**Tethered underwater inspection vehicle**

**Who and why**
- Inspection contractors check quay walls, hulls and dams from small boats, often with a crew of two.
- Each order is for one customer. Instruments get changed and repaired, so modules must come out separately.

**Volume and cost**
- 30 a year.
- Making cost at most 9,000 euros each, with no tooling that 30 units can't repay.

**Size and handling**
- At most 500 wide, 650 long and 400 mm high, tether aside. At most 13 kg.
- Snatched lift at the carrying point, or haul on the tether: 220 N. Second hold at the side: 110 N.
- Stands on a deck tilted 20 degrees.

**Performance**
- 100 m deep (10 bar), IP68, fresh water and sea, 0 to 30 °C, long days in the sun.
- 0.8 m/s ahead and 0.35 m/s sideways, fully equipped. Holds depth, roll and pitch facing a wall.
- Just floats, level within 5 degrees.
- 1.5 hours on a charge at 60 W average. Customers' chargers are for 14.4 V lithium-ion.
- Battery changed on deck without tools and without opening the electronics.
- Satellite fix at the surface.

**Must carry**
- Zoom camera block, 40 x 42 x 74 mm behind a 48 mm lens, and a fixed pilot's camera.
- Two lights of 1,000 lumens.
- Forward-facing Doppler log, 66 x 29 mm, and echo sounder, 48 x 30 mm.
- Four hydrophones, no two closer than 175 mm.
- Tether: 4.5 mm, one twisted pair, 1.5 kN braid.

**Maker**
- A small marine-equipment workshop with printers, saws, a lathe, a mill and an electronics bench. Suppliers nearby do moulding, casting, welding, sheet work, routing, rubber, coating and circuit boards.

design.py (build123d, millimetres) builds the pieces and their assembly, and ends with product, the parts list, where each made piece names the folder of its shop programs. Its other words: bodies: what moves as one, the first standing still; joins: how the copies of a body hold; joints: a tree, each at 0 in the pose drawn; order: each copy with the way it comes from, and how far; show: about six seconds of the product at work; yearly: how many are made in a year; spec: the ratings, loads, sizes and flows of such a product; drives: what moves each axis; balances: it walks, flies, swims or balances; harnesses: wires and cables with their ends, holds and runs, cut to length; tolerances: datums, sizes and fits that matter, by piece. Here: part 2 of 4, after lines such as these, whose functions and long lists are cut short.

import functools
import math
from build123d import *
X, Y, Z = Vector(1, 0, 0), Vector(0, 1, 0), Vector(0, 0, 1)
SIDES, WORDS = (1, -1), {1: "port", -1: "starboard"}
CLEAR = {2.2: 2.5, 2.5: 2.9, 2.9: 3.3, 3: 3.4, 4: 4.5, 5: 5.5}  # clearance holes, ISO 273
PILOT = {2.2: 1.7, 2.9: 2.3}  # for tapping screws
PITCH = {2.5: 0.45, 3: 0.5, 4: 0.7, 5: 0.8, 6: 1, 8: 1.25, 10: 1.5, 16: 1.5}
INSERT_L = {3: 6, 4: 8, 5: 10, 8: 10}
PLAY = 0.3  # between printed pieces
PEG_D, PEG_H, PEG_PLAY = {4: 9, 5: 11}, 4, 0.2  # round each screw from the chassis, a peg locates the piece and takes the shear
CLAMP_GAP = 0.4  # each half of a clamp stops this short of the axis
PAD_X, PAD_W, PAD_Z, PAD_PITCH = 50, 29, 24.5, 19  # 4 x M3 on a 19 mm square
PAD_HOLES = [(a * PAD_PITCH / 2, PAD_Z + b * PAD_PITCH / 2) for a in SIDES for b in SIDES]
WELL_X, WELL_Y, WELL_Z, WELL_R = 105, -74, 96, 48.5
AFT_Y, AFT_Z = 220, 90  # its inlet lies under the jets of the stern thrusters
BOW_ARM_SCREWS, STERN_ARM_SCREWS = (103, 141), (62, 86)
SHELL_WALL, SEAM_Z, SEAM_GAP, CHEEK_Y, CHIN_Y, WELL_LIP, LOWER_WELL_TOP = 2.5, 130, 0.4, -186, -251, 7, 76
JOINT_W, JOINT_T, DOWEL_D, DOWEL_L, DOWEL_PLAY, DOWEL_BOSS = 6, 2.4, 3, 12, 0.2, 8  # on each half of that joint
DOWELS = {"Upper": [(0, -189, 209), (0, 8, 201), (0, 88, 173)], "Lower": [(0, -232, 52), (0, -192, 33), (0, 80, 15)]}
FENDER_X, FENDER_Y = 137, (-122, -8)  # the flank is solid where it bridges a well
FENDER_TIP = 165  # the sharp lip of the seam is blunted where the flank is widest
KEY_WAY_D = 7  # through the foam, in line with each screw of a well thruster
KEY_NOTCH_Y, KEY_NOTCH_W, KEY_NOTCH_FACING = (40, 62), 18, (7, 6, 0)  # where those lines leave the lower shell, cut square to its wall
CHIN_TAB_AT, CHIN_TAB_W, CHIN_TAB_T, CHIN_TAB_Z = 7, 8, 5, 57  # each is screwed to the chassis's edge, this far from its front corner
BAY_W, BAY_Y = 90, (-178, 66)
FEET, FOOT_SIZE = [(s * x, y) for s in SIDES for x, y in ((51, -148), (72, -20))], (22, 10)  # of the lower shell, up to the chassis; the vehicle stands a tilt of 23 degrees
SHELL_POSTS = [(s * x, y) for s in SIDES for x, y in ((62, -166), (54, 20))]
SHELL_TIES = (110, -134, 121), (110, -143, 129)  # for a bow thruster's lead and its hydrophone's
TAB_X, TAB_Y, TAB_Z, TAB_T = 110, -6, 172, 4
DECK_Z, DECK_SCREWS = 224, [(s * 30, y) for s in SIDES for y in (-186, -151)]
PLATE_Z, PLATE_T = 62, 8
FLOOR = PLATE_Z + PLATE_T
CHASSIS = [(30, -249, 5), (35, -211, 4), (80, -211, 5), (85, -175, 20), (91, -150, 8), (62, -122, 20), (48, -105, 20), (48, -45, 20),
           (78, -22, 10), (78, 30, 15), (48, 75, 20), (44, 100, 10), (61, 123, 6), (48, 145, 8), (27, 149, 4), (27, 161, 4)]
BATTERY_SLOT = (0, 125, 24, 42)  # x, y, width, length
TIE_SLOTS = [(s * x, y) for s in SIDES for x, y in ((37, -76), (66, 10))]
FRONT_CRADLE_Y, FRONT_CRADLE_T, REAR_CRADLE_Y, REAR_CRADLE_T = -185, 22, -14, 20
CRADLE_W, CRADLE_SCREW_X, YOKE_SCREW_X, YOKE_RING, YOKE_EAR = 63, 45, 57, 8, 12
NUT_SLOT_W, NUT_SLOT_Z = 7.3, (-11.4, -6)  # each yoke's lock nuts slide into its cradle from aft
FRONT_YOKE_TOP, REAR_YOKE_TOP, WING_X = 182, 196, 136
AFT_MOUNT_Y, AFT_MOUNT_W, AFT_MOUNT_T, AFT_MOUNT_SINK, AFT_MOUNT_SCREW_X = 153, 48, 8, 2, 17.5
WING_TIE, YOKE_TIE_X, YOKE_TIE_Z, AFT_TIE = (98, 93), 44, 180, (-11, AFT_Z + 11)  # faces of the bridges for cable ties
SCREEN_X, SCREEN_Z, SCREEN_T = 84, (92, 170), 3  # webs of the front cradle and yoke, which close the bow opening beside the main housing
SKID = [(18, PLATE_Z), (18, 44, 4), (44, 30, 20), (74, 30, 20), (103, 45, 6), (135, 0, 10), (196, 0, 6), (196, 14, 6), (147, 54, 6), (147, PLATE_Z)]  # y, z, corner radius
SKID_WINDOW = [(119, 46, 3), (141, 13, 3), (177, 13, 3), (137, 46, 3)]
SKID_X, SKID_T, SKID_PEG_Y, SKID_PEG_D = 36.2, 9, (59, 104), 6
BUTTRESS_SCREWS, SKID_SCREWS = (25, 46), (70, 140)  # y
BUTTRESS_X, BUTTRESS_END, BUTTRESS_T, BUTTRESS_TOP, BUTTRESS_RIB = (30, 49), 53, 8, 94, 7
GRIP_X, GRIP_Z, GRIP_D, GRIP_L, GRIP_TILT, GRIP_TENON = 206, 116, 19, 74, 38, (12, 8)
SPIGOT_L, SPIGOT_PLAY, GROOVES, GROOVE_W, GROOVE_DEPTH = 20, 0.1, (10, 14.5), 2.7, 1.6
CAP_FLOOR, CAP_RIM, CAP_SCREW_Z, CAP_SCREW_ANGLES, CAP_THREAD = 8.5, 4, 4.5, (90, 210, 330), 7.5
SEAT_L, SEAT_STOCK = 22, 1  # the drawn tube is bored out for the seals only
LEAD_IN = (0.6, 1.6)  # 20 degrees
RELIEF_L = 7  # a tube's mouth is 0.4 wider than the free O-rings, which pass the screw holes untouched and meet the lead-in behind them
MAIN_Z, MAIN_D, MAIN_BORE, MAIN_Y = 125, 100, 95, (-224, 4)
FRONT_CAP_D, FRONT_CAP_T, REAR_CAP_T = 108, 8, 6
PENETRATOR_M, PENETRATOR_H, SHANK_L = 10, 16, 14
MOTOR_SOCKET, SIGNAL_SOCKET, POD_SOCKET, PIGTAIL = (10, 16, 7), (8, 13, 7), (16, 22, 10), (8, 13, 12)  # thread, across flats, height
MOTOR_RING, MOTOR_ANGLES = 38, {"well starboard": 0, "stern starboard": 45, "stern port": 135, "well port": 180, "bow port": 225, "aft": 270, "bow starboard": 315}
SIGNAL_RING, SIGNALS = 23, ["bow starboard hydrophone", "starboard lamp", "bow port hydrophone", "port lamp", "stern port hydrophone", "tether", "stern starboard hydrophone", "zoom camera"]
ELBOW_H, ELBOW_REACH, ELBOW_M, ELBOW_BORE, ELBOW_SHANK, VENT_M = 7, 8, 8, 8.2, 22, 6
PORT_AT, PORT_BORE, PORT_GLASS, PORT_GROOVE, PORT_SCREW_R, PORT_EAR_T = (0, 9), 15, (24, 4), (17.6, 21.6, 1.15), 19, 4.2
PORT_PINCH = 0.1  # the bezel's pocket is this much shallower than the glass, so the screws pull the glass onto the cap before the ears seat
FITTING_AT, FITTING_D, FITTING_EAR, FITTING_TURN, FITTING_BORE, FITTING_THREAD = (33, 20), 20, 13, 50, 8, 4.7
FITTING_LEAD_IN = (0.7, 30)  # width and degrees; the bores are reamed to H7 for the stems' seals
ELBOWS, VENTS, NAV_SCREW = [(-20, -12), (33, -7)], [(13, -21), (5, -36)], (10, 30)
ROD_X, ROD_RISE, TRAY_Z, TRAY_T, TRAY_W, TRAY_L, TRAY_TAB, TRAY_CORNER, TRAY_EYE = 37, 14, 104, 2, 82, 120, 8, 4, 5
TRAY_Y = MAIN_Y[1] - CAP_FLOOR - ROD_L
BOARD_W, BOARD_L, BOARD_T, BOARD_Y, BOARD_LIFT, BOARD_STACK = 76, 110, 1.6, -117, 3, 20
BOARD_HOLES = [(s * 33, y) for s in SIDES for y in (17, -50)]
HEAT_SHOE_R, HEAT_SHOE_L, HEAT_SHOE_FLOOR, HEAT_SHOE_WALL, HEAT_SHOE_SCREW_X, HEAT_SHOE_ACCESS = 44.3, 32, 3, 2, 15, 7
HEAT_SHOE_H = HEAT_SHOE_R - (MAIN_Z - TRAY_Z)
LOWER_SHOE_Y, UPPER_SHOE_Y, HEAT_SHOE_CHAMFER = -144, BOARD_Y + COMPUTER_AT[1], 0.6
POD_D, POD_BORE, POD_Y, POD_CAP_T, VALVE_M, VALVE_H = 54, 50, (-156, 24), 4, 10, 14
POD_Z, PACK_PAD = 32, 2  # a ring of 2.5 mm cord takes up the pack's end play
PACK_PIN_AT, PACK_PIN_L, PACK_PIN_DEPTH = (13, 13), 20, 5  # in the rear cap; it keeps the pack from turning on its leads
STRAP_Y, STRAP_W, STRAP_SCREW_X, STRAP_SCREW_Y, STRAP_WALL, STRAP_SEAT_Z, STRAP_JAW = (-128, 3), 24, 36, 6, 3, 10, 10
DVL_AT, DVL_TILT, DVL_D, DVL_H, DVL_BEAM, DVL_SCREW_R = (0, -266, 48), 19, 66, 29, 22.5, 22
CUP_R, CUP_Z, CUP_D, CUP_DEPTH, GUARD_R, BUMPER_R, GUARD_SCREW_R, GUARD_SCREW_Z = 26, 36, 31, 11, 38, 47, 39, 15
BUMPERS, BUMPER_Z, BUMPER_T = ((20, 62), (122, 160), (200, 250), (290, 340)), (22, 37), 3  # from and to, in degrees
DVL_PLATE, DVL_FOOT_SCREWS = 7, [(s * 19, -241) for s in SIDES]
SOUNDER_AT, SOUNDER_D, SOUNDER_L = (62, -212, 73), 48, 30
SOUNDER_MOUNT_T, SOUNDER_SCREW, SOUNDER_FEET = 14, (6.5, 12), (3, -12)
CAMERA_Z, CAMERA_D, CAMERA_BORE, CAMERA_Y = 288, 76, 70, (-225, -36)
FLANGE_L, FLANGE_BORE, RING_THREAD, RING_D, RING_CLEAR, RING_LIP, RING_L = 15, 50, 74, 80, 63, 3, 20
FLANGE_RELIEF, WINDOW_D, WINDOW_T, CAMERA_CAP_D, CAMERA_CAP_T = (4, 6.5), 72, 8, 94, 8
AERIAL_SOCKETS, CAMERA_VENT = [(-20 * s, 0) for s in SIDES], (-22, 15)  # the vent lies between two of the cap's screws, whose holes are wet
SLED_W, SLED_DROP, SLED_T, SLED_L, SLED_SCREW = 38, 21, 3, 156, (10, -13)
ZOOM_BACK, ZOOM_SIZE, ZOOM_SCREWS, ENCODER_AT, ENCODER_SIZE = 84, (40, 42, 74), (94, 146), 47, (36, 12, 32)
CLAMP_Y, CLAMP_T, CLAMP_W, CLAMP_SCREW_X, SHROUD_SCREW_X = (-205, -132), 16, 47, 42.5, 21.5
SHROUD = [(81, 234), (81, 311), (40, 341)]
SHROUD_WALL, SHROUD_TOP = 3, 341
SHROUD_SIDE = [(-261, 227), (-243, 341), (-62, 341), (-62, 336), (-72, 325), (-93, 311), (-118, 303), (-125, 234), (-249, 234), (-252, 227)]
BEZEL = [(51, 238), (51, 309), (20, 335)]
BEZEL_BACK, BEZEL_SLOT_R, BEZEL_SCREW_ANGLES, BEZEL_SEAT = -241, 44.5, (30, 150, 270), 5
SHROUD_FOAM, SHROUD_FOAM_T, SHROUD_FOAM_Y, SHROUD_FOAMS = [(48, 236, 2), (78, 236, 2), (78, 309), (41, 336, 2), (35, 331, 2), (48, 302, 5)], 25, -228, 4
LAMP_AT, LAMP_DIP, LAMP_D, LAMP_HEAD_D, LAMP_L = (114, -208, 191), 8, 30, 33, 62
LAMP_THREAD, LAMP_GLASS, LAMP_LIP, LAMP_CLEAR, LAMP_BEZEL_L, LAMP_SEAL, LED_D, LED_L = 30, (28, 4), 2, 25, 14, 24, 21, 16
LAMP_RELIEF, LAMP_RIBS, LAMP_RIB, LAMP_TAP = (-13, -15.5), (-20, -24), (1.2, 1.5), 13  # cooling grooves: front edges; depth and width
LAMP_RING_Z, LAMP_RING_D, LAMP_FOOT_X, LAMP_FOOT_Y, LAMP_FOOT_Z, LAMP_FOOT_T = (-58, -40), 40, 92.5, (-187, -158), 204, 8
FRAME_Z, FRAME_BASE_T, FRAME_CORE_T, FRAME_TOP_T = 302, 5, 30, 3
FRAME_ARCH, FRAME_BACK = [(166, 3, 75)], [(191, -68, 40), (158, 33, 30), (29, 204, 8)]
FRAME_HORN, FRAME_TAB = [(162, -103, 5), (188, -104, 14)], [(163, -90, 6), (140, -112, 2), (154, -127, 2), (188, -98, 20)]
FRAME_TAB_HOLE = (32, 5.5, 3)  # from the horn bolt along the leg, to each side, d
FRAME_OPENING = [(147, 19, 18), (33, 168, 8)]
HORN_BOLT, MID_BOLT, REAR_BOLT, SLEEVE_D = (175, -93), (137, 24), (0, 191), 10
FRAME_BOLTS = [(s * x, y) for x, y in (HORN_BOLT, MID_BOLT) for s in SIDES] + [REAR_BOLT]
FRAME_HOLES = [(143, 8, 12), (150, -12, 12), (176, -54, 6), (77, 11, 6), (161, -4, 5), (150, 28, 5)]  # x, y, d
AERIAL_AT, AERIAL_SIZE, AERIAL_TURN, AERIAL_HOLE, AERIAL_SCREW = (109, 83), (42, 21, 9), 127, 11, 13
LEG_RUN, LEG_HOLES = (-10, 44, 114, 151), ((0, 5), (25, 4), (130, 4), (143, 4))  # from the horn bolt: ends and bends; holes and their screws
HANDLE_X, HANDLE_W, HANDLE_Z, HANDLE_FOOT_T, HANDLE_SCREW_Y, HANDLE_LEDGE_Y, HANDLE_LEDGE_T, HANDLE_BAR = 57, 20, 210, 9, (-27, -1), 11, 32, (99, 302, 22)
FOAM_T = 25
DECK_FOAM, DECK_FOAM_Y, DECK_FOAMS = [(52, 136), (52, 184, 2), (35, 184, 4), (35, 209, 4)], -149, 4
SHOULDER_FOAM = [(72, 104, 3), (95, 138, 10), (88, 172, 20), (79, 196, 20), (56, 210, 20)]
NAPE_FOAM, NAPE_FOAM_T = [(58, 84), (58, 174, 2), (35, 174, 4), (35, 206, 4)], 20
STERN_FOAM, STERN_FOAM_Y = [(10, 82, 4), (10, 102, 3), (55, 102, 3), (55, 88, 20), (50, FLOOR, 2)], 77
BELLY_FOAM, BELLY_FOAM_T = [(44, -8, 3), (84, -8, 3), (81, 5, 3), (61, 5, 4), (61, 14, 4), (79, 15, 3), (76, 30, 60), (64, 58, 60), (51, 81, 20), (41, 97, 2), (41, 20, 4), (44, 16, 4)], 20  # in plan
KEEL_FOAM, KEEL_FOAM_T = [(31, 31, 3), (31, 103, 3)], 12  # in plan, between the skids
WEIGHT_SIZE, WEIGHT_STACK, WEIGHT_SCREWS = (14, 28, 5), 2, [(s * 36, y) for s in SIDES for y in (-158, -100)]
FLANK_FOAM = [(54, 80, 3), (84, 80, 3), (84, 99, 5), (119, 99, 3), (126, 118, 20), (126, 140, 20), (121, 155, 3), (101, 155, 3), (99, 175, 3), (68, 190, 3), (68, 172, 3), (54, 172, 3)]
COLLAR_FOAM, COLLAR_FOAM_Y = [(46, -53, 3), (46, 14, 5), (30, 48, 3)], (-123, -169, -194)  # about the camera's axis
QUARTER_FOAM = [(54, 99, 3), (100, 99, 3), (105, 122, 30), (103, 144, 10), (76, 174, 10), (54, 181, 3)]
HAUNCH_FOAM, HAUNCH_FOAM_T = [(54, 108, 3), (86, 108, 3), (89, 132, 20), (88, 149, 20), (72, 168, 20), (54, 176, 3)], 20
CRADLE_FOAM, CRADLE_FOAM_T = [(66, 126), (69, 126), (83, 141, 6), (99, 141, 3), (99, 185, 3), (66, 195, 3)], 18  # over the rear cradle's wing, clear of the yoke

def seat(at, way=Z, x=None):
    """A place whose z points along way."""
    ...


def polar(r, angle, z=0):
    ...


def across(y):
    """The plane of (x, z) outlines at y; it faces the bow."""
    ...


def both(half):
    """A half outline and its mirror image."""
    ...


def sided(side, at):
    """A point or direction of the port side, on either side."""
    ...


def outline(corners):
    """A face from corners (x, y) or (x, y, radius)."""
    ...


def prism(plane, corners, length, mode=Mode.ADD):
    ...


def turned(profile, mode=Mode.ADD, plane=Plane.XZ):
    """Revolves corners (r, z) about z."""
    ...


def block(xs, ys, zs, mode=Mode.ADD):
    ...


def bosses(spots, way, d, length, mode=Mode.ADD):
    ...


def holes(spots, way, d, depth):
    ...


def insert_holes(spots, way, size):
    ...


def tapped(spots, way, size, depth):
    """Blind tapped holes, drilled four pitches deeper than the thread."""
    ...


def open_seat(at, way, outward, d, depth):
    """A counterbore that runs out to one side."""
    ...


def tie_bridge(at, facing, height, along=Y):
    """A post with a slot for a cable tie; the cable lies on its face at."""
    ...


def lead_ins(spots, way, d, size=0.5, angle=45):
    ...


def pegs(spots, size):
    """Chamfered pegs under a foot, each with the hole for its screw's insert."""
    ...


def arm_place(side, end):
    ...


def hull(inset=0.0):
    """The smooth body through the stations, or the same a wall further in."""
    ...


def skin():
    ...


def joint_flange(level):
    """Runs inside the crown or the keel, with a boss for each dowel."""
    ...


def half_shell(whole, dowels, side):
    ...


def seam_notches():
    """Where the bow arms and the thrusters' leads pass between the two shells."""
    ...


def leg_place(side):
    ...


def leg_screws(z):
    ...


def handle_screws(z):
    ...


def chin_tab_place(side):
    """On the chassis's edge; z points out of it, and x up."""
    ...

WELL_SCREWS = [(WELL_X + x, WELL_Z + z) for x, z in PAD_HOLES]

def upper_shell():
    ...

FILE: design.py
@functools.cache
def lower_shell():
    with BuildPart() as feet:
        with BuildSketch():
            with Locations(*FEET):
                SlotOverall(*FOOT_SIZE, rotation=90)
        extrude(amount=PLATE_Z, dir=Z)
        chamfer(feet.edges().group_by(Axis.Z)[0], 1)
    with BuildPart() as posts:
        bosses([(x, y, 0) for x, y in SHELL_POSTS], Z, 12, PLATE_Z)
        for s in SIDES:
            block((s * 26, s * 75), (CHIN_Y - 2, CHIN_Y + 8), (40, FLOOR))  # the chin's lip
            block((s * FENDER_X, s * 180), FENDER_Y, (LOWER_WELL_TOP, SEAM_Z))
            for x, y, z in SHELL_TIES:
                prism(across(y + 2), [(s * (x + u), z + v) for u, v in ((-5, 0), (5, 0), (5, -60), (-5, -60), (-5, -5), (2.5, -5), (2.5, -2.5), (-5, -2.5))], 4)
        add(hull(SHELL_WALL / 2), mode=Mode.INTERSECT)
    with BuildPart() as shell:
        add(skin())
        add(posts.part)
        add(joint_flange("Lower"))
        step, top = CHEEK_Y + SEAM_GAP, SEAM_Z - SEAM_GAP
        prism(Plane.YZ.offset(-FENDER_TIP), [(CHIN_Y, PLATE_Z), (step, PLATE_Z), (step, top), (150, top), (150, -20), (CHIN_Y, -20)], 2 * FENDER_TIP, Mode.INTERSECT)
        seam_notches()
        for s in SIDES:  # the ducts carry the wells on
            holes([(s * WELL_X, WELL_Y, LOWER_WELL_TOP)], Z, 2 * (WELL_R + SHELL_WALL + 0.5), 60)
            with BuildSketch(Plane(origin=(s * WELL_X, WELL_Y, LOWER_WELL_TOP), x_dir=Y * s, z_dir=X * s)):
                Ellipse(WELL_R + 6, 42)
                split(bisect_by=Plane.ZX)
            extrude(amount=70, mode=Mode.SUBTRACT)
            block((s * 88, s * 108), (CHEEK_Y, CHEEK_Y + 14), (FLOOR + 12, SEAM_Z), Mode.SUBTRACT)
        with BuildSketch(Plane.YZ.offset(WING_X - 6)):
            with Locations((REAR_CRADLE_Y, GRIP_Z + 15)):
                SlotCenterToCenter(30, GRIP_D + 3, rotation=90)
        extrude(amount=40, mode=Mode.SUBTRACT)
        prism(Plane.XY.offset(-5), both([(BAY_W / 2, BAY_Y[0], 15), (BAY_W / 2, BAY_Y[1], 25)]), 50, Mode.SUBTRACT)
        holes([Vector(SOUNDER_AT) + Y], -Y, SOUNDER_D + 2, SOUNDER_L + 2)
        block((SOUNDER_AT[0] - 16, 100), (SOUNDER_AT[1] - SOUNDER_L - 1, SOUNDER_AT[1] + 1), (30, FLOOR), Mode.SUBTRACT)
        add(feet.part)
        for s in SIDES:
            for (x, z), y in zip(WELL_SCREWS[::2], KEY_NOTCH_Y):
                with BuildSketch(Plane(origin=(s * x, y, z), x_dir=Z, z_dir=sided(s, KEY_NOTCH_FACING))):
                    SlotCenterToCenter(2 * PAD_PITCH, KEY_NOTCH_W)
                extrude(amount=KEY_NOTCH_W / 2, both=True, mode=Mode.SUBTRACT)
            tab, low, high = Plane(chin_tab_place(s)), CHIN_TAB_Z - PLATE_Z - PLATE_T / 2, PLATE_T / 2 - SEAM_GAP
            prism(tab, [(low, -CHIN_TAB_W / 2), (high, -CHIN_TAB_W / 2, 3), (high, CHIN_TAB_W / 2, 3), (low, CHIN_TAB_W / 2)], CHIN_TAB_T)
            holes([tab.origin], tab.z_dir, CLEAR[2.9], CHIN_TAB_T)
        insert_holes([(x, y, PLATE_Z) for x, y in SHELL_POSTS], -Z, 4)
    return shell.part


def make_upper_port_shell():
    return half_shell(upper_shell(), DOWELS["Upper"], 1)


def make_upper_starboard_shell():
    return half_shell(upper_shell(), DOWELS["Upper"], -1)


def make_lower_port_shell():
    return half_shell(lower_shell(), DOWELS["Lower"], 1)


def make_lower_starboard_shell():
    return half_shell(lower_shell(), DOWELS["Lower"], -1)


# ---------------------------------------------------------------- chassis

def chassis_screws():
    """Where screws come up through the chassis, by what they hold."""
    arms = {(s, end): [tuple((arm_place(s, end) * Pos(u, 0, 0)).position)[:2] for u in (BOW_ARM_SCREWS if end < 0 else STERN_ARM_SCREWS)] for s in SIDES for end in SIDES}
    return {**arms, "dvl": DVL_FOOT_SCREWS,
            "front": [(s * CRADLE_SCREW_X, FRONT_CRADLE_Y) for s in SIDES], "rear": [(s * CRADLE_SCREW_X, REAR_CRADLE_Y) for s in SIDES],
            "aft": [(s * AFT_MOUNT_SCREW_X, AFT_MOUNT_Y) for s in SIDES],
            "sounder": [(SOUNDER_AT[0] + x, SOUNDER_AT[1] + SOUNDER_MOUNT_T / 2 + 1) for x in SOUNDER_FEET]}


def chassis_screw_size(key):
    """M5 for the arms, M4 for the rest."""
    return 5 if isinstance(key, tuple) else 4


STRAP_SCREWS = [(s * STRAP_SCREW_X, y + STRAP_SCREW_Y) for y in STRAP_Y for s in SIDES]
CHIN_PILOTS, CHIN_PILOT_DEPTH = [(tab.origin - Z * PLATE_Z, -tab.z_dir) for tab in (Plane(chin_tab_place(s)) for s in SIDES)], 9


def make_chassis():
    with BuildPart() as plate:
        with BuildSketch():
            add(outline(both(CHASSIS)))
            with Locations(BATTERY_SLOT[:2]):
                SlotOverall(BATTERY_SLOT[3], BATTERY_SLOT[2], rotation=90, mode=Mode.SUBTRACT)
            with Locations(*TIE_SLOTS):
                SlotOverall(12, 5, rotation=90, mode=Mode.SUBTRACT)
        extrude(amount=PLATE_T, dir=Z)
        for key, spots in chassis_screws().items():
            size = chassis_screw_size(key)
            holes(spots, Z, CLEAR[size], PLATE_T)
            holes([(x, y, PLATE_T) for x, y in spots], -Z, PEG_D[size], PEG_H)
        holes(SHELL_POSTS + [(s * SKID_X, y) for s in SIDES for y in BUTTRESS_SCREWS + SKID_SCREWS], Z, CLEAR[4], PLATE_T)
        holes([(s * SKID_X, y) for s in SIDES for y in SKID_PEG_Y], Z, SKID_PEG_D, PLATE_T)
        for at, way in CHIN_PILOTS:
            holes([at], way, PILOT[2.9], CHIN_PILOT_DEPTH)
        holes(STRAP_SCREWS + WEIGHT_SCREWS, Z, 5, PLATE_T)
    return plate.part


def make_skid():
    """Rib and foot under the chassis's tail."""
    with BuildPart() as skid:
        prism(Plane.YZ.offset(-SKID_T / 2), SKID, SKID_T)
        prism(Plane.YZ.offset(-SKID_T / 2), SKID_WINDOW, SKID_T, Mode.SUBTRACT)
        bosses([(0, y, PLATE_Z) for y in SKID_PEG_Y], Z, SKID_PEG_D - PEG_PLAY, PEG_H)
        chamfer(skid.edges().group_by(Axis.Z)[-1], 0.5)
        insert_holes([(0, y, PLATE_Z) for y in BUTTRESS_SCREWS + SKID_SCREWS], -Z, 4)
    return skid.part


def cradle(half, thickness):
    """The lower half of a clamp round the main tube; the tube's axis is y."""
    prism(across(thickness / 2), both([(x, z - MAIN_Z, *r) for x, z, *r in half]), thickness)
    holes([(0, -thickness, 0)], Y, MAIN_D, 2 * thickness)
    holes([(s * YOKE_SCREW_X, 0, 0) for s in SIDES], -Z, CLEAR[4], 15)
    for s in SIDES:
        block((s * YOKE_SCREW_X - NUT_SLOT_W / 2, s * YOKE_SCREW_X + NUT_SLOT_W / 2), (-4.2, thickness), NUT_SLOT_Z, Mode.SUBTRACT)
    pegs([(s * CRADLE_SCREW_X, 0, FLOOR - MAIN_Z) for s in SIDES], 4)


def bow_screens(low, high):
    for s in SIDES:
        block((s * (CRADLE_W - 4), s * SCREEN_X), (-FRONT_CRADLE_T / 2, SCREEN_T - FRONT_CRADLE_T / 2), (low, high))


def make_front_cradle():
    with BuildPart() as part:
        bow_screens(SCREEN_Z[0] - MAIN_Z, -CLAMP_GAP)
        cradle([(CRADLE_W - 8, FLOOR), (CRADLE_W, 100, 20), (CRADLE_W, MAIN_Z - CLAMP_GAP)], FRONT_CRADLE_T)
    return part.part


def make_rear_cradle():
    """Its wings carry the two well thrusters, the grip and the shell's flanks; its buttresses reach aft over the skids."""
    tenon, depth = GRIP_TENON
    with BuildPart() as part:
        cradle([(CRADLE_W - 4, FLOOR), (CRADLE_W, 98, 8), (WING_X, 103, 3), (WING_X, 140, 6), (TAB_X + 8, 140, 6), (TAB_X + 8, TAB_Z), (TAB_X - 8, TAB_Z), (TAB_X - 8, 140, 6),
                (84, 140, 6), (70, MAIN_Z - CLAMP_GAP, 4)], REAR_CRADLE_T)
        tabs = [(s * TAB_X, TAB_Y - REAR_CRADLE_Y, TAB_Z - MAIN_Z) for s in SIDES]
        bosses(tabs, -Z, 12, 14)
        insert_holes(tabs, -Z, 4)
        holes([(s * WELL_X, WELL_Y - REAR_CRADLE_Y, 146 - MAIN_Z) for s in SIDES], Z, 2 * (WELL_R + SHELL_WALL + 2), 40)
        holes([(s * WELL_X + y, -REAR_CRADLE_T / 2, WELL_Z + z - MAIN_Z) for s in SIDES for y, z in PAD_HOLES], Y, CLEAR[3], REAR_CRADLE_T)
        for s in SIDES:
            tie_bridge((s * WING_TIE[0], 0, WING_TIE[1] - MAIN_Z), -Z, 10)
        (inner, outer), root, end, sole = BUTTRESS_X, REAR_CRADLE_T / 2, BUTTRESS_END - REAR_CRADLE_Y, FLOOR - MAIN_Z
        rib = [(root, sole), (end, sole), (end, sole + BUTTRESS_T + 2), (root + 24, BUTTRESS_TOP - MAIN_Z, 20), (root, BUTTRESS_TOP - MAIN_Z)]
        for s in SIDES:
            block((s * inner, s * outer), (root, end), (sole, sole + BUTTRESS_T))
            prism(Plane.YZ.offset(s * (outer - BUTTRESS_RIB / 2) - BUTTRESS_RIB / 2), rib, BUTTRESS_RIB)
        holes([(s * SKID_X, y - REAR_CRADLE_Y, sole) for s in SIDES for y in BUTTRESS_SCREWS], Z, CLEAR[4], BUTTRESS_T)
        holes([(x, y - REAR_CRADLE_Y, sole) for x, y in STRAP_SCREWS[2:]], Z, 6, 3)  # over the thumb screws' tips
        half = (tenon + PLAY) / 2
        block((WING_X - depth - 0.5, WING_X), (-half, half), (GRIP_Z - MAIN_Z - half, GRIP_Z - MAIN_Z + half), Mode.SUBTRACT)
        holes([(WING_X - depth - 0.5, 0, GRIP_Z - MAIN_Z)], -X, 6, INSERT_L[5] + 0.5)
    return part.part


def yoke(half, thickness):
    """The upper half of that clamp, with columns that carry the deck."""
    for s in SIDES:
        prism(across(thickness / 2), [(s * x, z - MAIN_Z, *r) for x, z, *r in half], thickness)
    bosses([(0, -thickness / 2, 0)], Y, MAIN_D + 2 * YOKE_RING, thickness)
    split(bisect_by=Plane.XY.offset(CLAMP_GAP))
    holes([(0, -thickness, 0)], Y, MAIN_D, 2 * thickness)
    holes([(s * YOKE_SCREW_X, 0, 0) for s in SIDES], Z, CLEAR[4], YOKE_EAR)
    holes([(s * YOKE_SCREW_X, 0, YOKE_EAR) for s in SIDES], Z, 9, MAIN_D)


def make_front_yoke():
    with BuildPart() as part:
        bow_screens(0, SCREEN_Z[1] - MAIN_Z)
        yoke([(45, MAIN_Z), (65, MAIN_Z), (65, 145, 10), (85, 168, 4), (85, FRONT_YOKE_TOP), (45, FRONT_YOKE_TOP, 4)], FRONT_CRADLE_T)
        insert_holes([(x, y - FRONT_CRADLE_Y, z - MAIN_Z) for x, y, z in leg_screws(FRONT_YOKE_TOP)], -Z, 4)
    return part.part


def make_rear_yoke():
    top = REAR_YOKE_TOP - MAIN_Z
    with BuildPart() as part:
        for s in SIDES:
            prism(Plane.YZ.offset(s * HANDLE_X - 8), both([(REAR_CRADLE_T / 2, top - 22), (19, top - 12), (19, top)]), 16)
        yoke([(HANDLE_X - 8, MAIN_Z), (HANDLE_X + 8, MAIN_Z), (HANDLE_X + 8, REAR_YOKE_TOP), (HANDLE_X - 8, REAR_YOKE_TOP)], REAR_CRADLE_T)
        insert_holes([(x, y - REAR_CRADLE_Y, top) for x, y, _ in handle_screws(0)], -Z, 4)
        for s in SIDES:
            tie_bridge((s * YOKE_TIE_X, 0, YOKE_TIE_Z - MAIN_Z), -X * s, 6)
    return part.part


def make_aft_mount():
    """An angle that hangs the aft thruster over the chassis's end; the origin lies between its pegs."""
    pad, low = AFT_Y - PAD_X - AFT_MOUNT_Y, AFT_Z - PAD_Z - PAD_W / 2 - FLOOR
    screws = [(x, pad - AFT_MOUNT_T, AFT_Z - z - FLOOR) for x, z in PAD_HOLES]
    with BuildPart() as mount:
        prism(Plane.YZ.offset(-AFT_MOUNT_W / 2), [(-7, 0), (pad - AFT_MOUNT_T, 0), (pad - AFT_MOUNT_T, low), (pad, low), (pad, 11, 2), (-7, 11, 2)], AFT_MOUNT_W)
        tie_bridge((AFT_TIE[0], 2, AFT_TIE[1] - FLOOR), Z, AFT_TIE[1] - FLOOR - 10)
        holes(screws, Y, CLEAR[3], AFT_MOUNT_T)
        holes([Vector(at) + Y * AFT_MOUNT_SINK for at in screws], -Y, 6.2, 2 * pad)
        pegs([(s * AFT_MOUNT_SCREW_X, 0, 0) for s in SIDES], 4)
    return mount.part


def make_grip():
    """T-handle; x runs out from the wing's end, and one long screw draws its square tenon home."""
    reach, (tenon, depth) = GRIP_X - WING_X, GRIP_TENON
    along = Vector(0, *tuple(polar(GRIP_L / 2, GRIP_TILT))[:2])
    with BuildPart() as grip:
        with BuildLine() as bow:
            add(Edge.make_three_point_arc(X * (reach - 5) - along, X * (reach + 2), X * (reach - 5) + along))
        with BuildSketch(Plane(origin=bow.line @ 0, z_dir=bow.line % 0, x_dir=along.cross(X))):
            RectangleRounded(GRIP_D + 3, GRIP_D, 7.5)
        sweep()
        fillet([e for f in grip.faces().filter_by(GeomType.PLANE) if len(f.edges()) == 8 for e in f.edges()], 5)
        bosses([(0, 0, 0)], X, GRIP_D, reach)
        fillet([e for e in grip.edges(Select.NEW) if e.center().X > reach / 2], 3)
        block((-depth, 0), (-tenon / 2, tenon / 2), (-tenon / 2, tenon / 2))
        chamfer(grip.faces().sort_by(Axis.X)[0].edges(), 0.6)
        holes([(-depth, 0, 0)], X, CLEAR[5], 2 * reach)
        holes([(52, 0, 0)], X, 9.5, reach)
    return grip.part


def make_pod_strap():
    """Slit collar that stays on the battery pod, and hangs it under the chassis by two thumb screws."""
    hangers, pinch = [(s * STRAP_SCREW_X, STRAP_SCREW_Y, 0) for s in SIDES], Vector(STRAP_SCREW_X, -STRAP_SCREW_Y, 0)
    with BuildPart() as strap:
        prism(across(STRAP_W / 2), both([(14, POD_Z - POD_D / 2 - STRAP_WALL, 10), (25, STRAP_SEAT_Z, 3), (BAY_W / 2 - 2, STRAP_SEAT_Z), (BAY_W / 2 - 2, PLATE_Z)]), STRAP_W)
        holes([(0, -STRAP_W, POD_Z)], Y, POD_D, 2 * STRAP_W)
        for s in SIDES:
            lead_ins([(0, s * STRAP_W / 2, POD_Z)], -Y * s, POD_D)
        block((0, BAY_W), (-STRAP_W, STRAP_W), (POD_Z - 1, POD_Z + 1), Mode.SUBTRACT)
        holes([*hangers, pinch], Z, CLEAR[4], PLATE_Z)
        holes([pinch], Z, 8, POD_Z - STRAP_JAW)
        holes([pinch + Z * (POD_Z + STRAP_JAW)], Z, 8, PLATE_Z)
        insert_holes([pinch + Z * (POD_Z + STRAP_JAW)], -Z, 4)
    return strap.part


def foam_slab(corners, thickness=FOAM_T):
    """Rigid closed-cell foam, cut from sheet; x and y are the vehicle's x and z."""
    with BuildPart() as slab:
        prism(Plane.XY, corners, thickness)
        holes([(0, MAIN_Z, 0)], Z, MAIN_D + 1, thickness)
        block((-MAIN_D / 2 - 0.5, MAIN_D / 2 + 0.5), (0, MAIN_Z), (0, thickness), Mode.SUBTRACT)
    return slab.part


def make_deck_foam():
    return foam_slab(both(DECK_FOAM))


def make_shoulder_foam():
    return foam_slab(both(SHOULDER_FOAM))


def make_collar_foam():
    with BuildPart() as slab:
        prism(Plane.XY, both(COLLAR_FOAM), FOAM_T)
        holes([(0, 0, 0)], Z, CAMERA_D + 0.2, FOAM_T)
    return slab.part


def make_nape_foam():
    return foam_slab(both(NAPE_FOAM), NAPE_FOAM_T)


def make_stern_foam():
    with BuildPart() as slab:
        prism(Plane.XY, both(STERN_FOAM), FOAM_T)
    return slab.part


def make_belly_foam():
    """Lies flat under the chassis, round a post of the lower shell."""
    with BuildPart() as slab:
        prism(Plane.XY, BELLY_FOAM, BELLY_FOAM_T)
        holes([SHELL_POSTS[1]], Z, 13, BELLY_FOAM_T)
    return slab.part


def make_keel_foam():
    with BuildPart() as slab:
        prism(Plane.XY, both(KEEL_FOAM), KEEL_FOAM_T)
    return slab.part


def make_trim_weight():
    w, length, t = WEIGHT_SIZE
    with BuildPart() as weight:
        with BuildSketch():
            RectangleRounded(w, length, 3)
            Circle(2.5, mode=Mode.SUBTRACT)
        extrude(amount=t)
    return weight.part


def wing_foam(corners, screws):
    """A slab behind the rear cradle, with the ways to a well thruster's screws."""
    with BuildPart() as slab:
        add(foam_slab(corners))
        holes(screws, Z, KEY_WAY_D, FOAM_T)
    return slab.part


def make_flank_foam():
    return wing_foam(FLANK_FOAM, WELL_SCREWS)


def make_quarter_foam():
    return wing_foam(QUARTER_FOAM, [(x, z) for x, z in WELL_SCREWS if x < WELL_X])


def make_haunch_foam():
    return foam_slab(HAUNCH_FOAM, HAUNCH_FOAM_T)


def make_cradle_foam():
    return foam_slab(CRADLE_FOAM, CRADLE_FOAM_T)


def make_shroud_foam():
    return foam_slab(SHROUD_FOAM, SHROUD_FOAM_T)


# ---------------------------------------------------------------- dry housings

def tube_mouth(bore):
    """Corners (r, depth) from a tube's end inward: chamfer, relief, lead-in and seal seat."""
    r, (wide, deep) = bore / 2, LEAD_IN
    return [(r + wide + 0.3, 0), (r + wide, 0.8), (r + wide, RELIEF_L), (r, RELIEF_L + deep), (r, SEAT_L), (r - SEAT_STOCK / 2, SEAT_L + 1)]


def tube(d, bore, span):
    length = span[1] - span[0]
    with BuildPart() as part:
        end = [*tube_mouth(bore)[::-1], (d / 2, 0)]
        turned(end + [(r, length - z) for r, z in end[::-1]])
        for angle in CAP_SCREW_ANGLES:
            holes([polar(d / 2, angle, z) for z in (CAP_SCREW_Z, length - CAP_SCREW_Z)], polar(-1, angle), CLEAR[3], d - bore)
    return part.part


def spigot(bore, grooves=True):
    """Corners (r, z) of a cap's plug, from its tip up to the tube's end face at z = 0."""
    r, root = (bore - SPIGOT_PLAY) / 2, bore / 2 - GROOVE_DEPTH
    corners = [(r - LEAD_IN[0], -SPIGOT_L), (r, LEAD_IN[1] - SPIGOT_L)]
    for z in GROOVES[::-1] if grooves else ():
        corners += [(r, -z - GROOVE_W), (root, -z - GROOVE_W), (root, -z), (r, -z)]
    return corners + [(r, -RELIEF_L - 0.4), (r + LEAD_IN[0], 0.2 - RELIEF_L), (r + LEAD_IN[0], 0)]


def cap_screw_spots(bore):
    """Where each radial screw enters a plug's shoulder, and its way in."""
    return [(polar(bore / 2 + LEAD_IN[0], angle, -CAP_SCREW_Z), polar(-1, angle)) for angle in CAP_SCREW_ANGLES]


def cap(d, bore, thickness):
    """z points out of the tube, y up."""
    turned([(0, -CAP_FLOOR), (bore / 2 - CAP_RIM, -CAP_FLOOR), (bore / 2 - CAP_RIM, -SPIGOT_L), *spigot(bore), (d / 2, 0), (d / 2, thickness - 1), (d / 2 - 1, thickness), (0, thickness)])
    for at, way in cap_screw_spots(bore):
        tapped([at], way, 3, CAP_THREAD)


def make_main_tube():
    return tube(MAIN_D, MAIN_BORE, MAIN_Y)


PORT_SCREWS = [Vector(PORT_AT) + polar(PORT_SCREW_R, a) for a in (30, 150, 270)]
FITTINGS = [Pos(s * FITTING_AT[0], FITTING_AT[1]) * Rot(0, 0, s * FITTING_TURN) for s in SIDES]
FITTING_SCREWS = [(place * Pos(s * FITTING_EAR, 0)).position for place in FITTINGS for s in SIDES]
MOTOR_SOCKETS = [polar(MOTOR_RING, angle) for angle in MOTOR_ANGLES.values()]
SIGNAL_SOCKETS = [polar(SIGNAL_RING, 360 * (k + 0.5) / len(SIGNALS)) for k in range(len(SIGNALS))]

def make_front_cap():
    face, wall = Z * FRONT_CAP_T, FRONT_CAP_T + CAP_FLOOR
    with BuildPart() as part:
        cap(FRONT_CAP_D, MAIN_BORE, FRONT_CAP_T)
        holes([face + PORT_AT], -Z, PORT_BORE, wall)
        with BuildSketch(Plane(face + PORT_AT)):
            Circle(PORT_GROOVE[1] / 2)
            Circle(PORT_GROOVE[0] / 2, mode=Mode.SUBTRACT)
        extrude(amount=-PORT_GROOVE[2], mode=Mode.SUBTRACT)
        holes([face + place.position for place in FITTINGS], -Z, FITTING_BORE, wall)
        lead_ins([face + place.position for place in FITTINGS], -Z, FITTING_BORE, *FITTING_LEAD_IN)
        holes([face + p for p in ELBOWS], -Z, ELBOW_BORE, wall)
        holes([face + p for p in VENTS], -Z, VENT_M, wall)
        tapped([face + p for p in PORT_SCREWS + FITTING_SCREWS], -Z, 2.5, FITTING_THREAD)
        tapped([(s * NAV_SCREW[0], NAV_SCREW[1], -CAP_FLOOR) for s in SIDES], Z, 2.5, FITTING_THREAD)
    return part.part


def make_rear_cap():
    with BuildPart() as part:
        cap(MAIN_D, MAIN_BORE, REAR_CAP_T)
        for spots, (size, *_) in ((MOTOR_SOCKETS, MOTOR_SOCKET), (SIGNAL_SOCKETS, SIGNAL_SOCKET), ([Vector()], POD_SOCKET)):
            holes([p + Z * REAR_CAP_T for p in spots], -Z, size, REAR_CAP_T + CAP_FLOOR)
        tapped([(s * ROD_X, ROD_RISE, -CAP_FLOOR) for s in SIDES], Z, 3, CAP_THREAD)
    return part.part


def make_port_bezel():
    d, t = PORT_GLASS
    ears = [p - PORT_AT for p in PORT_SCREWS]
    with BuildPart() as bezel:
        turned([(0, PORT_PINCH), (15.5, PORT_PINCH), (15.5, t + 1), (14, t + 2.5), (12, t + 2.5), (12, t + 2), (0, t + 2)])
        with BuildSketch(Plane.XY.offset(PORT_PINCH)):
            with PolarLocations(PORT_SCREW_R / 2, 3, start_angle=30):
                SlotCenterToCenter(PORT_SCREW_R, 6.5)
        extrude(amount=PORT_EAR_T - PORT_PINCH)
        holes([(0, 0, 0)], Z, d + PLAY, t)
        holes([(0, 0, 0)], Z, 18, 2 * t)
        holes(ears, Z, CLEAR[2.5], PORT_EAR_T)
    return bezel.part


def make_tray():
    """Hangs by two tabs on the rods of the rear cap, whose ends lie at y = 0."""
    rise, r = MAIN_Z + ROD_RISE - TRAY_Z, TRAY_T
    with BuildPart() as tray:
        prism(Plane.XY, both([(TRAY_W / 2, -TRAY_L, TRAY_CORNER), (TRAY_W / 2, -TRAY_TAB)]), TRAY_T)
        for s in SIDES:
            prism(Plane.YZ.offset(s * ROD_X - TRAY_TAB / 2), [(-TRAY_TAB, 0), (0, 0, r + TRAY_T), (0, rise + TRAY_EYE), (-TRAY_T, rise + TRAY_EYE), (-TRAY_T, TRAY_T, r), (-TRAY_TAB, TRAY_T)], TRAY_TAB)
        holes([(s * ROD_X, 0, rise) for s in SIDES], -Y, CLEAR[3], TRAY_T)
        holes([(x, BOARD_Y + y - TRAY_Y, 0) for x, y in BOARD_HOLES], Z, CLEAR[3], TRAY_T)
        holes([(s * HEAT_SHOE_SCREW_X, LOWER_SHOE_Y - TRAY_Y, 0) for s in SIDES], Z, 3, TRAY_T)
    return tray.part


def heat_shoe_section(wall, floor, corner):
    """A segment about the tube's axis over the flat y = 0, drawn in by wall and floor."""
    with BuildSketch() as section:
        with Locations((0, HEAT_SHOE_H - HEAT_SHOE_R)):
            Circle(HEAT_SHOE_R - wall)
        split(bisect_by=Plane.ZX.offset(floor))
        fillet(section.vertices(), corner)
    return section.face()


def heat_shoe_outlines():
    return heat_shoe_section(0, 0, 3), heat_shoe_section(HEAT_SHOE_WALL, HEAT_SHOE_FLOOR, 6.5)


def make_heat_shoe():
    """A hollow D; z runs along the tube. The holes in its arch admit the screws and their key."""
    outside, hollow = heat_shoe_outlines()
    screws = [Vector(s * HEAT_SHOE_SCREW_X, HEAT_SHOE_FLOOR, 0) for s in SIDES]
    with BuildPart() as shoe:
        extrude(outside, amount=HEAT_SHOE_L / 2, both=True)
        chamfer(shoe.faces().filter_by(Plane.XY).edges(), HEAT_SHOE_CHAMFER)
        extrude(hollow, amount=HEAT_SHOE_L / 2, both=True, mode=Mode.SUBTRACT)
        holes(screws, -Y, CLEAR[3], HEAT_SHOE_FLOOR)
        holes(screws, Y, HEAT_SHOE_ACCESS, HEAT_SHOE_H)
    return shoe.part


def make_power_board():
    with BuildPart() as board:
        with BuildSketch():
            Rectangle(BOARD_W, BOARD_L)
            with Locations(*BOARD_HOLES):
                Circle(1.6, mode=Mode.SUBTRACT)
        extrude(amount=BOARD_T)
    return board.part


def make_control_board():
    return make_power_board()


def make_pod_tube():
    return tube(POD_D, POD_BORE, POD_Y)


def make_pod_front_cap():
    with BuildPart() as part:
        cap(POD_D, POD_BORE, POD_CAP_T)
        holes([(0, 0, POD_CAP_T)], -Z, VALVE_M, SPIGOT_L)
    return part.part


def make_pod_rear_cap():
    with BuildPart() as part:
        cap(POD_D, POD_BORE, POD_CAP_T)
        holes([(0, 0, POD_CAP_T)], -Z, POD_SOCKET[0], SPIGOT_L)
        holes([(*PACK_PIN_AT, -CAP_FLOOR)], Z, DOWEL_D, PACK_PIN_DEPTH + 0.5)
    return part.part


# ---------------------------------------------------------------- zoom camera

def make_camera_tube():
    return tube(CAMERA_D, CAMERA_BORE, CAMERA_Y)


def flange_nose(relief=True):
    """Corners from the tube's end face to the window's seat: collar, relief, M74 x 1, and the step that backs the face seal."""
    r, step, (collar, start) = RING_THREAD / 2, FLANGE_L - GROOVE_DEPTH, FLANGE_RELIEF
    groove = [(r - 1, collar), (r - 1, start), (r, start)] if relief else [(r, collar)]
    return [(CAMERA_D / 2, 0), (CAMERA_D / 2, collar), *groove, (r, step - 0.7), (r - 0.7, step), (CAMERA_BORE / 2 - 2, step), (CAMERA_BORE / 2 - 2, FLANGE_L)]


def make_window_flange():
    with BuildPart() as part:
        turned([(FLANGE_BORE / 2, -SPIGOT_L), *spigot(CAMERA_BORE), *flange_nose(), (FLANGE_BORE / 2, FLANGE_L)])
        for at, way in cap_screw_spots(CAMERA_BORE):
            tapped([at], way, 3, CAP_THREAD - 1)
    return part.part


def ring_nut(d, length, thread, floor, glass, lip, clear, rim, mouth):
    """Corners (r, z) of a ring whose lip presses a glass on its seal; its front is z = 0."""
    r, pocket = d / 2, glass / 2 + 0.2
    return [(clear / 2 + mouth, 0), (r - rim, 0), (r, -rim), (r, -length), (thread / 2, -length), (thread / 2, -floor), (pocket, -floor), (pocket, -lip), (clear / 2, -lip), (clear / 2, -mouth)]


CAMERA_RING = ring_nut(RING_D, RING_L, RING_THREAD, 9, WINDOW_D, RING_LIP, RING_CLEAR, rim=1.5, mouth=1)
LAMP_BEZEL = ring_nut(LAMP_HEAD_D, LAMP_BEZEL_L, LAMP_THREAD, 4.5, LAMP_GLASS[0], LAMP_LIP, LAMP_CLEAR, rim=0.6, mouth=1.2)


def make_camera_ring():
    with BuildPart() as ring:
        turned(CAMERA_RING)
    return ring.part


def make_camera_window():
    return sleeve(WINDOW_D, 0, WINDOW_T)


def make_camera_cap():
    with BuildPart() as part:
        cap(CAMERA_CAP_D, CAMERA_BORE, CAMERA_CAP_T)
        holes([(0, 0, CAMERA_CAP_T)], -Z, PENETRATOR_M, SPIGOT_L)
        holes([(x, y, CAMERA_CAP_T) for x, y in AERIAL_SOCKETS], -Z, SIGNAL_SOCKET[0], SPIGOT_L)
        holes([(*CAMERA_VENT, CAMERA_CAP_T)], -Z, VENT_M, SPIGOT_L)
        tapped([(s * SLED_SCREW[0], SLED_SCREW[1], -CAP_FLOOR) for s in SIDES], Z, 3, CAP_THREAD)
    return part.part


SLED_HOLES = [(s * 10, -SLED_DROP - SLED_T, z) for s, z in zip(SIDES * 2, (*ZOOM_SCREWS, ENCODER_AT - 10, ENCODER_AT + 10))]


def make_sled():
    """Carries the zoom block and its encoder from the floor of the camera's cap; z runs forward."""
    with BuildPart() as sled:
        block((-SLED_W / 2, SLED_W / 2), (-SLED_DROP - SLED_T, -SLED_DROP), (0, SLED_L))
        block((-SLED_W / 2, SLED_W / 2), (-SLED_DROP, -8), (0, 5))
        block((-4, 4), (-30, -SLED_DROP), (0, SLED_L))
        block((-4, 4), (-CAMERA_BORE / 2 + 1, -SLED_DROP), (SLED_L - 14, SLED_L - 4))  # skid
        holes([(s * SLED_SCREW[0], SLED_SCREW[1], 0) for s in SIDES], Z, CLEAR[3], 5)
        holes(SLED_HOLES, Y, CLEAR[3], SLED_T)
    return sled.part


def make_camera_cradle():
    axis, middle = CAMERA_Z - DECK_Z, sum(CLAMP_Y) / 2
    with BuildPart() as part:
        block((-38, 38), (CLAMP_Y[0] - middle, CLAMP_Y[1] - middle), (0, 5))
        for y in CLAMP_Y:
            prism(across(y - middle + CLAMP_T / 2), both([(38, 0), (CLAMP_W, 40, 20), (CLAMP_W, axis - CLAMP_GAP)]), CLAMP_T)
        holes([(0, -80, axis)], Y, CAMERA_D, 160)
        holes([(x, y - middle, 0) for x, y in DECK_SCREWS], Z, CLEAR[4], 5)
        holes([(0, 0, 0)], Z, 36, 5)
        holes([(s * CLAMP_SCREW_X, y - middle, axis) for s in SIDES for y in CLAMP_Y], -Z, PILOT[2.9], 11)
    return part.part


def make_camera_clamp():
    top = SHROUD_TOP - SHROUD_WALL - CAMERA_Z
    with BuildPart() as clamp:
        prism(across(CLAMP_T / 2), both([(CLAMP_W, CLAMP_GAP), (CLAMP_W, 12), (30, top)]), CLAMP_T)
        holes([(0, -CLAMP_T, 0)], Y, CAMERA_D, 2 * CLAMP_T)
        holes([(s * CLAMP_SCREW_X, 0, 0) for s in SIDES], Z, CLEAR[2.9], 10)
        for s in SIDES:
            open_seat((s * CLAMP_SCREW_X, 0, 10), Z, X * s, 7, top)
        insert_holes([(s * SHROUD_SCREW_X, 0, top) for s in SIDES], -Z, 4)
    return clamp.part


def bezel_spot(angle, y):
    p = polar(BEZEL_SLOT_R, angle)
    return (p.X, y, CAMERA_Z + p.Y)


def make_shroud():
    (w, bottom), (_, shoulder), (flat, top) = SHROUD
    with BuildPart() as shroud:
        prism(across(-50), both([(w, bottom - 10), *SHROUD[1:]]), 220)
        prism(Plane.YZ.offset(-100), SHROUD_SIDE, 200, Mode.INTERSECT)
        front = shroud.faces().sort_by(SortBy.AREA).filter_by(lambda f: f.normal_at().Y < -0.9)[-1]
        chamfer(front.edges().sort_by(Axis.Z)[1:], 3)
        prism(across(-50), both([(w - SHROUD_WALL, bottom - 10), (w - SHROUD_WALL, shoulder - 1.5), (flat - 1, top - SHROUD_WALL)]), -50 - BEZEL_BACK - 5, Mode.SUBTRACT)
        # two corner feet and a lug stand below the front wall
        prism(across(-230), [(-66, 220), (66, 220), (60, bottom), (30, bottom), (26, 227.5), (18, 227.5), (16, bottom), (-60, bottom)], 40, Mode.SUBTRACT)
        prism(across(BEZEL_BACK), both([(BEZEL[0][0] + PLAY, BEZEL[0][1] - PLAY), *((x + PLAY, z + PLAY) for x, z in BEZEL[1:])]), 30, Mode.SUBTRACT)
        holes([(0, -230, CAMERA_Z)], -Y, RING_D + 1.5, 30)
        holes([bezel_spot(a, BEZEL_BACK) for a in BEZEL_SCREW_ANGLES], Y, PILOT[2.2], 5)
        for s in SIDES:  # windows onto the foam
            slope = Plane(origin=(s * flat, 0, top), x_dir=Y * s, z_dir=(s * (top - shoulder), 0, w - flat)).offset(-SHROUD_WALL - 1)
            prism(slope, [(s * y, -v, r) for y, v, r in ((-219, 6, 3), (-124, 6, 4), (-124, 20, 10), (-136, 32, 4), (-222, 32, 3))], 6, Mode.SUBTRACT)
        prism(Plane.XY.offset(top - 5), both([(10, -101, 2), (21, -93, 1), (9, -82, 2)]), 6, Mode.SUBTRACT)
        block((-22, 22), (-235.5, -233), (top - 5, top), Mode.SUBTRACT)  # lets trapped air out
        holes([(s * SHROUD_SCREW_X, y, top) for s in SIDES for y in CLAMP_Y], -Z, CLEAR[4], 5)
    return shroud.part


def make_bezel():
    """Raked lens hood with drain slots; its back is z = 0, on the camera's axis."""
    with BuildPart() as bezel:
        prism(Plane.XY, both([(x, z - CAMERA_Z) for x, z in BEZEL]), 30)
        split(bisect_by=Plane(origin=(0, 0, 14.5), z_dir=(0, *tuple(polar(1, 81))[:2])), keep=Keep.BOTTOM)
        chamfer(bezel.faces().filter_by(lambda f: f.normal_at().Z > 0.9)[0].edges(), 1)
        turned([(0, 0), (RING_D / 2 + 0.6, 0), (RING_D / 2 + 0.6, 8), (47.5, 12), (49, 24), (0, 24)], Mode.SUBTRACT)
        with BuildSketch():
            for angle in range(-50, 310, 40):
                if angle not in BEZEL_SCREW_ANGLES:
                    SlotArc(Edge.make_circle(BEZEL_SLOT_R, start_angle=angle - 11, end_angle=angle + 11), 2.6)
        extrude(amount=30, mode=Mode.SUBTRACT)
        with BuildSketch(Plane.XY.offset(BEZEL_SEAT + 2)):
            for angle in BEZEL_SCREW_ANGLES:
                SlotArc(Edge.make_circle(BEZEL_SLOT_R, start_angle=angle - 11, end_angle=angle + 11), 2.6)
        extrude(amount=30, mode=Mode.SUBTRACT)
        holes([polar(BEZEL_SLOT_R, a) for a in BEZEL_SCREW_ANGLES], Z, CLEAR[2.2], 30)
        holes([polar(BEZEL_SLOT_R, a, BEZEL_SEAT) for a in BEZEL_SCREW_ANGLES], Z, 4.8, 30)
    return bezel.part


# ---------------------------------------------------------------- lamps

LAMP_NOSE = -LAMP_LIP - LAMP_GLASS[1]


def lamp_profile(grooves=True):
    """Corners from the glass's seat back to the tail: seal step, M30 x 1, relief, ribbed head, barrel."""
    r, head, step = LAMP_THREAD / 2, LAMP_HEAD_D / 2, LAMP_NOSE - 1.2
    (start, shoulder), (deep, wide) = LAMP_RELIEF, LAMP_RIB
    relief = [(r, start), (r - 1, start), (r - 1, shoulder)] if grooves else [(r, shoulder)]
    ribs = [p for z in LAMP_RIBS for p in ((head, z), (head - deep, z), (head - deep, z - wide), (head, z - wide))] if grooves else []
    return [(LAMP_SEAL / 2, LAMP_NOSE), (LAMP_SEAL / 2, step), (r - 0.7, step), (r, step - 0.7), *relief, (head, shoulder), *ribs, (head, -28),
            (LAMP_D / 2, -29.5), (LAMP_D / 2, 3 - LAMP_L), (LAMP_D / 2 - 3, -LAMP_L)]


def make_lamp_body():
    with BuildPart() as body:
        turned([(0, LAMP_NOSE), *lamp_profile(), (0, -LAMP_L)])
        holes([(0, 0, LAMP_NOSE)], -Z, LED_D, LED_L)
        holes([(0, 0, 0)], -Z, PENETRATOR_M - PITCH[PENETRATOR_M], LAMP_L)
        holes([(0, 0, -LAMP_L)], Z, PENETRATOR_M, LAMP_TAP)
    return body.part


def make_lamp_bezel():
    with BuildPart() as bezel:
        turned(LAMP_BEZEL)
    return bezel.part


def lamp_place(side):
    return seat((side * LAMP_AT[0], *LAMP_AT[1:]), (0, *tuple(polar(-1, LAMP_DIP))[:2]), X)


LAMP_PINCH = Vector(LAMP_RING_D / 2 + 2.5, 5, sum(LAMP_RING_Z) / 2 + 4)  # under the head of the clamp's screw


def make_port_lamp_clamp():
    """Slit ring on a foot; its origin lies under the foot's front screw."""
    origin = Vector(LAMP_FOOT_X, LAMP_FOOT_Y[0], LAMP_FOOT_Z)
    span = LAMP_FOOT_Y[1] - LAMP_FOOT_Y[0]
    with BuildPart() as ring:
        r, (back, front) = LAMP_RING_D / 2, LAMP_RING_Z
        turned([(0, back), (r, back, 2), (r, front - 6), (r - 1, front - 5), (r, front - 4), (r, front, 1.5), (0, front)])
        prism(across(LAMP_PINCH.Y), [(r - 4, front - 11), (r + 7, front - 11, 3), (r + 7, front, 3), (r - 4, front)], 14)
        block((0, r + 8), (-1, 1), LAMP_RING_Z, Mode.SUBTRACT)
        holes([LAMP_PINCH], -Y, CLEAR[3], 14)
        holes([LAMP_PINCH], Y, 6.2, 14)
        holes([LAMP_PINCH - Y * 14], Y, 4, 7)
    with BuildPart() as clamp:
        with BuildSketch():
            with Locations((0, span / 2)):
                SlotCenterToCenter(span, 9, rotation=90)
        extrude(amount=LAMP_FOOT_T)
        block((0, 9), (span - 12, span + 4.5), (0, LAMP_FOOT_T))
        with Locations(Pos(-origin) * lamp_place(1)):
            add(ring.part)
            Cylinder(LAMP_D / 2, 4 * LAMP_L, mode=Mode.SUBTRACT)
        block((-10, 5), (-10, 60), (-40, 0), Mode.SUBTRACT)
        holes([(0, 0, 0), (0, span, 0)], Z, CLEAR[3], LAMP_FOOT_T)
        holes([(0, 0, LAMP_FOOT_T), (0, span, LAMP_FOOT_T)], Z, 6.5, 20)
    return clamp.part


def make_starboard_lamp_clamp():
    with BuildPart() as clamp:
        add(make_port_lamp_clamp())
        mirror(about=Plane.YZ, mode=Mode.REPLACE)
    return clamp.part


# ---------------------------------------------------------------- bow acoustics

DVL_PLACE = seat(DVL_AT, (0, *tuple(polar(1, 180 - DVL_TILT))[:2]), X)
CUPS = [(polar(CUP_R, a, CUP_Z), polar(math.tan(math.radians(DVL_BEAM)), a, 1).normalized()) for a in range(0, 360, 90)]  # rim and beam
GUARD_SCREWS = [polar(GUARD_SCREW_R, a) for a in range(45, 360, 90)]
DVL_SCREWS = [polar(DVL_SCREW_R, a) for a in (0, 180, 270)]
DVL_LEAD_ANGLE, DVL_LEAD_Z = 116, 6


def dvl_head(r, grow):
    """A round head with one facet to each beam."""
    with BuildPart() as head:
        bosses([(0, 0, 0)], Z, 2 * r, DVL_H + grow)
        for rim, beam in CUPS:
            split(bisect_by=Plane(origin=rim + beam * (grow - CUP_DEPTH), z_dir=beam), keep=Keep.BOTTOM)
    return head.part


def make_velocity_log():
    with BuildPart() as log:
        add(dvl_head(DVL_D / 2, 0))
        for rim, beam in CUPS:
            holes([rim], -beam, 21, CUP_DEPTH + 0.4)
        holes(DVL_SCREWS, Z, 3, 7)
    return log.part


def make_log_guard():
    with BuildPart() as guard:
        add(dvl_head(GUARD_R, 4))
        for rim, beam in CUPS:
            bosses([rim], -beam, CUP_D, CUP_DEPTH + 5)
        bosses(GUARD_SCREWS, Z, 9, GUARD_SCREW_Z)
        middle, (low, high) = BUMPER_R - BUMPER_T / 2, BUMPER_Z
        with BuildSketch(Plane.XY.offset(low)):
            for start, end in BUMPERS:
                SlotArc(Edge.make_circle(middle, start_angle=start - 3, end_angle=end + 3), BUMPER_T)
        extrude(amount=high - low, dir=Z)
        for angle in sum(BUMPERS, ()):
            spoke = Plane(origin=(0, 0, 0), x_dir=polar(1, angle), z_dir=polar(1, angle - 90)).offset(-BUMPER_T / 2)
            prism(spoke, [(GUARD_R - 2, 4), (middle + 1, low - 4), (middle + 1, high - 4), (middle - 1, high - 4), (GUARD_R - 2, low - 3)], BUMPER_T)
        add(dvl_head(DVL_D / 2 + PLAY, PLAY), mode=Mode.SUBTRACT)
        for rim, beam in CUPS:
            holes([rim], -beam, CUP_D - 4, CUP_DEPTH + 2.5)
        holes(GUARD_SCREWS, Z, CLEAR[3], GUARD_SCREW_Z)
        holes([p + Z * GUARD_SCREW_Z for p in GUARD_SCREWS], Z, 6.2, DVL_H)
        with BuildSketch(Plane(origin=(0, 0, 0), x_dir=polar(1, DVL_LEAD_ANGLE + 90), z_dir=polar(1, DVL_LEAD_ANGLE))):
            SlotCenterToCenter(2 * DVL_LEAD_Z, 7, rotation=90)
        extrude(amount=GUARD_R + 1, mode=Mode.SUBTRACT)
    return guard.part


def make_log_bracket():
    """In the log's frame: a disc, and a foot that lies on the chassis."""
    to_log = DVL_PLACE.inverse()
    with BuildPart() as foot:
        prism(Plane.XY.offset(FLOOR), both([(26, -258), (26, -234, 5)]), 11)
        pegs([(x, y, FLOOR) for x, y in DVL_FOOT_SCREWS], 4)
    with BuildPart() as bracket:
        add(to_log * foot.part)
        split(bisect_by=Plane.XY.offset(-1), keep=Keep.BOTTOM)
        bosses([(0, 0, 0)], -Z, 2 * GUARD_R, DVL_PLATE)
        bosses(GUARD_SCREWS, -Z, 9, DVL_PLATE)
        holes(GUARD_SCREWS, -Z, 4, DVL_PLATE)
        holes(DVL_SCREWS, -Z, CLEAR[3], DVL_PLATE)
    return bracket.part


def make_echo_sounder():
    r = SOUNDER_D / 2
    with BuildPart() as sounder:
        turned([(0, 0), (r, 0), *(p for z in (14, 18, 22) for p in ((r, z), (r - 1, z + 1), (r, z + 2))), (r, SOUNDER_L, 2), (0, SOUNDER_L)])
        holes([(s * SOUNDER_SCREW[0], SOUNDER_SCREW[1], 0) for s in SIDES], Z, 3, 8)
    return sounder.part


def make_sounder_mount():
    with BuildPart() as mount:
        prism(across(SOUNDER_MOUNT_T), both([(18, 0), (18, 13, 3), (11, 21, 3)]), SOUNDER_MOUNT_T)
        holes([(s * SOUNDER_SCREW[0], 0, SOUNDER_AT[2] + SOUNDER_SCREW[1] - FLOOR) for s in SIDES], Y, CLEAR[3], SOUNDER_MOUNT_T)
        pegs([(x, SOUNDER_MOUNT_T / 2 + 1, 0) for x in SOUNDER_FEET], 4)
    return mount.part


# ---------------------------------------------------------------- float frame

AERIALS = [Pos(s * AERIAL_AT[0], AERIAL_AT[1]) * Rot(0, 0, s * AERIAL_TURN) for s in SIDES]
AERIAL_SCREWS = [(place * Pos(s * AERIAL_SCREW, 0)).position for place in AERIALS for s in SIDES]


def frame_layer(horn, thickness, bolt_hole):
    prism(Plane.XY, both(FRAME_ARCH + horn + FRAME_BACK), thickness)
    prism(Plane.XY, both(FRAME_OPENING), thickness, Mode.SUBTRACT)
    holes(FRAME_BOLTS, Z, bolt_hole, thickness)
    for x, y, d in FRAME_HOLES[:2] + [(*AERIAL_AT, AERIAL_HOLE)]:
        holes([(s * x, y) for s in SIDES], Z, d, thickness)


def make_frame_base():
    with BuildPart() as plate:
        frame_layer(FRAME_TAB, FRAME_BASE_T, CLEAR[5])
        tabs = [tuple((leg_place(s) * Pos(LEG_HOLES[1][0], 0)).position)[:2] for s in SIDES]
        holes(tabs, Z, CLEAR[4], FRAME_BASE_T)
        run, aside, d = FRAME_TAB_HOLE
        holes([tuple((leg_place(s) * Pos(run, k * aside)).position)[:2] for s in SIDES for k in SIDES], Z, d, FRAME_BASE_T)
        insert_holes([(s * HANDLE_X, HANDLE_LEDGE_Y) for s in SIDES], Z, 4)
        holes(AERIAL_SCREWS, Z, 6, FRAME_BASE_T)  # the way to the aerials' screws
    return plate.part


def make_frame_float():
    with BuildPart() as core:
        frame_layer(FRAME_HORN, FRAME_CORE_T, SLEEVE_D)
        holes([(s * HANDLE_X, HANDLE_LEDGE_Y) for s in SIDES] + AERIAL_SCREWS, Z, 8, FRAME_CORE_T)  # room for inserts and screw heads
        for x, y, d in FRAME_HOLES[2:]:
            holes([(s * x, y) for s in SIDES], Z, d, FRAME_CORE_T)
    return core.part
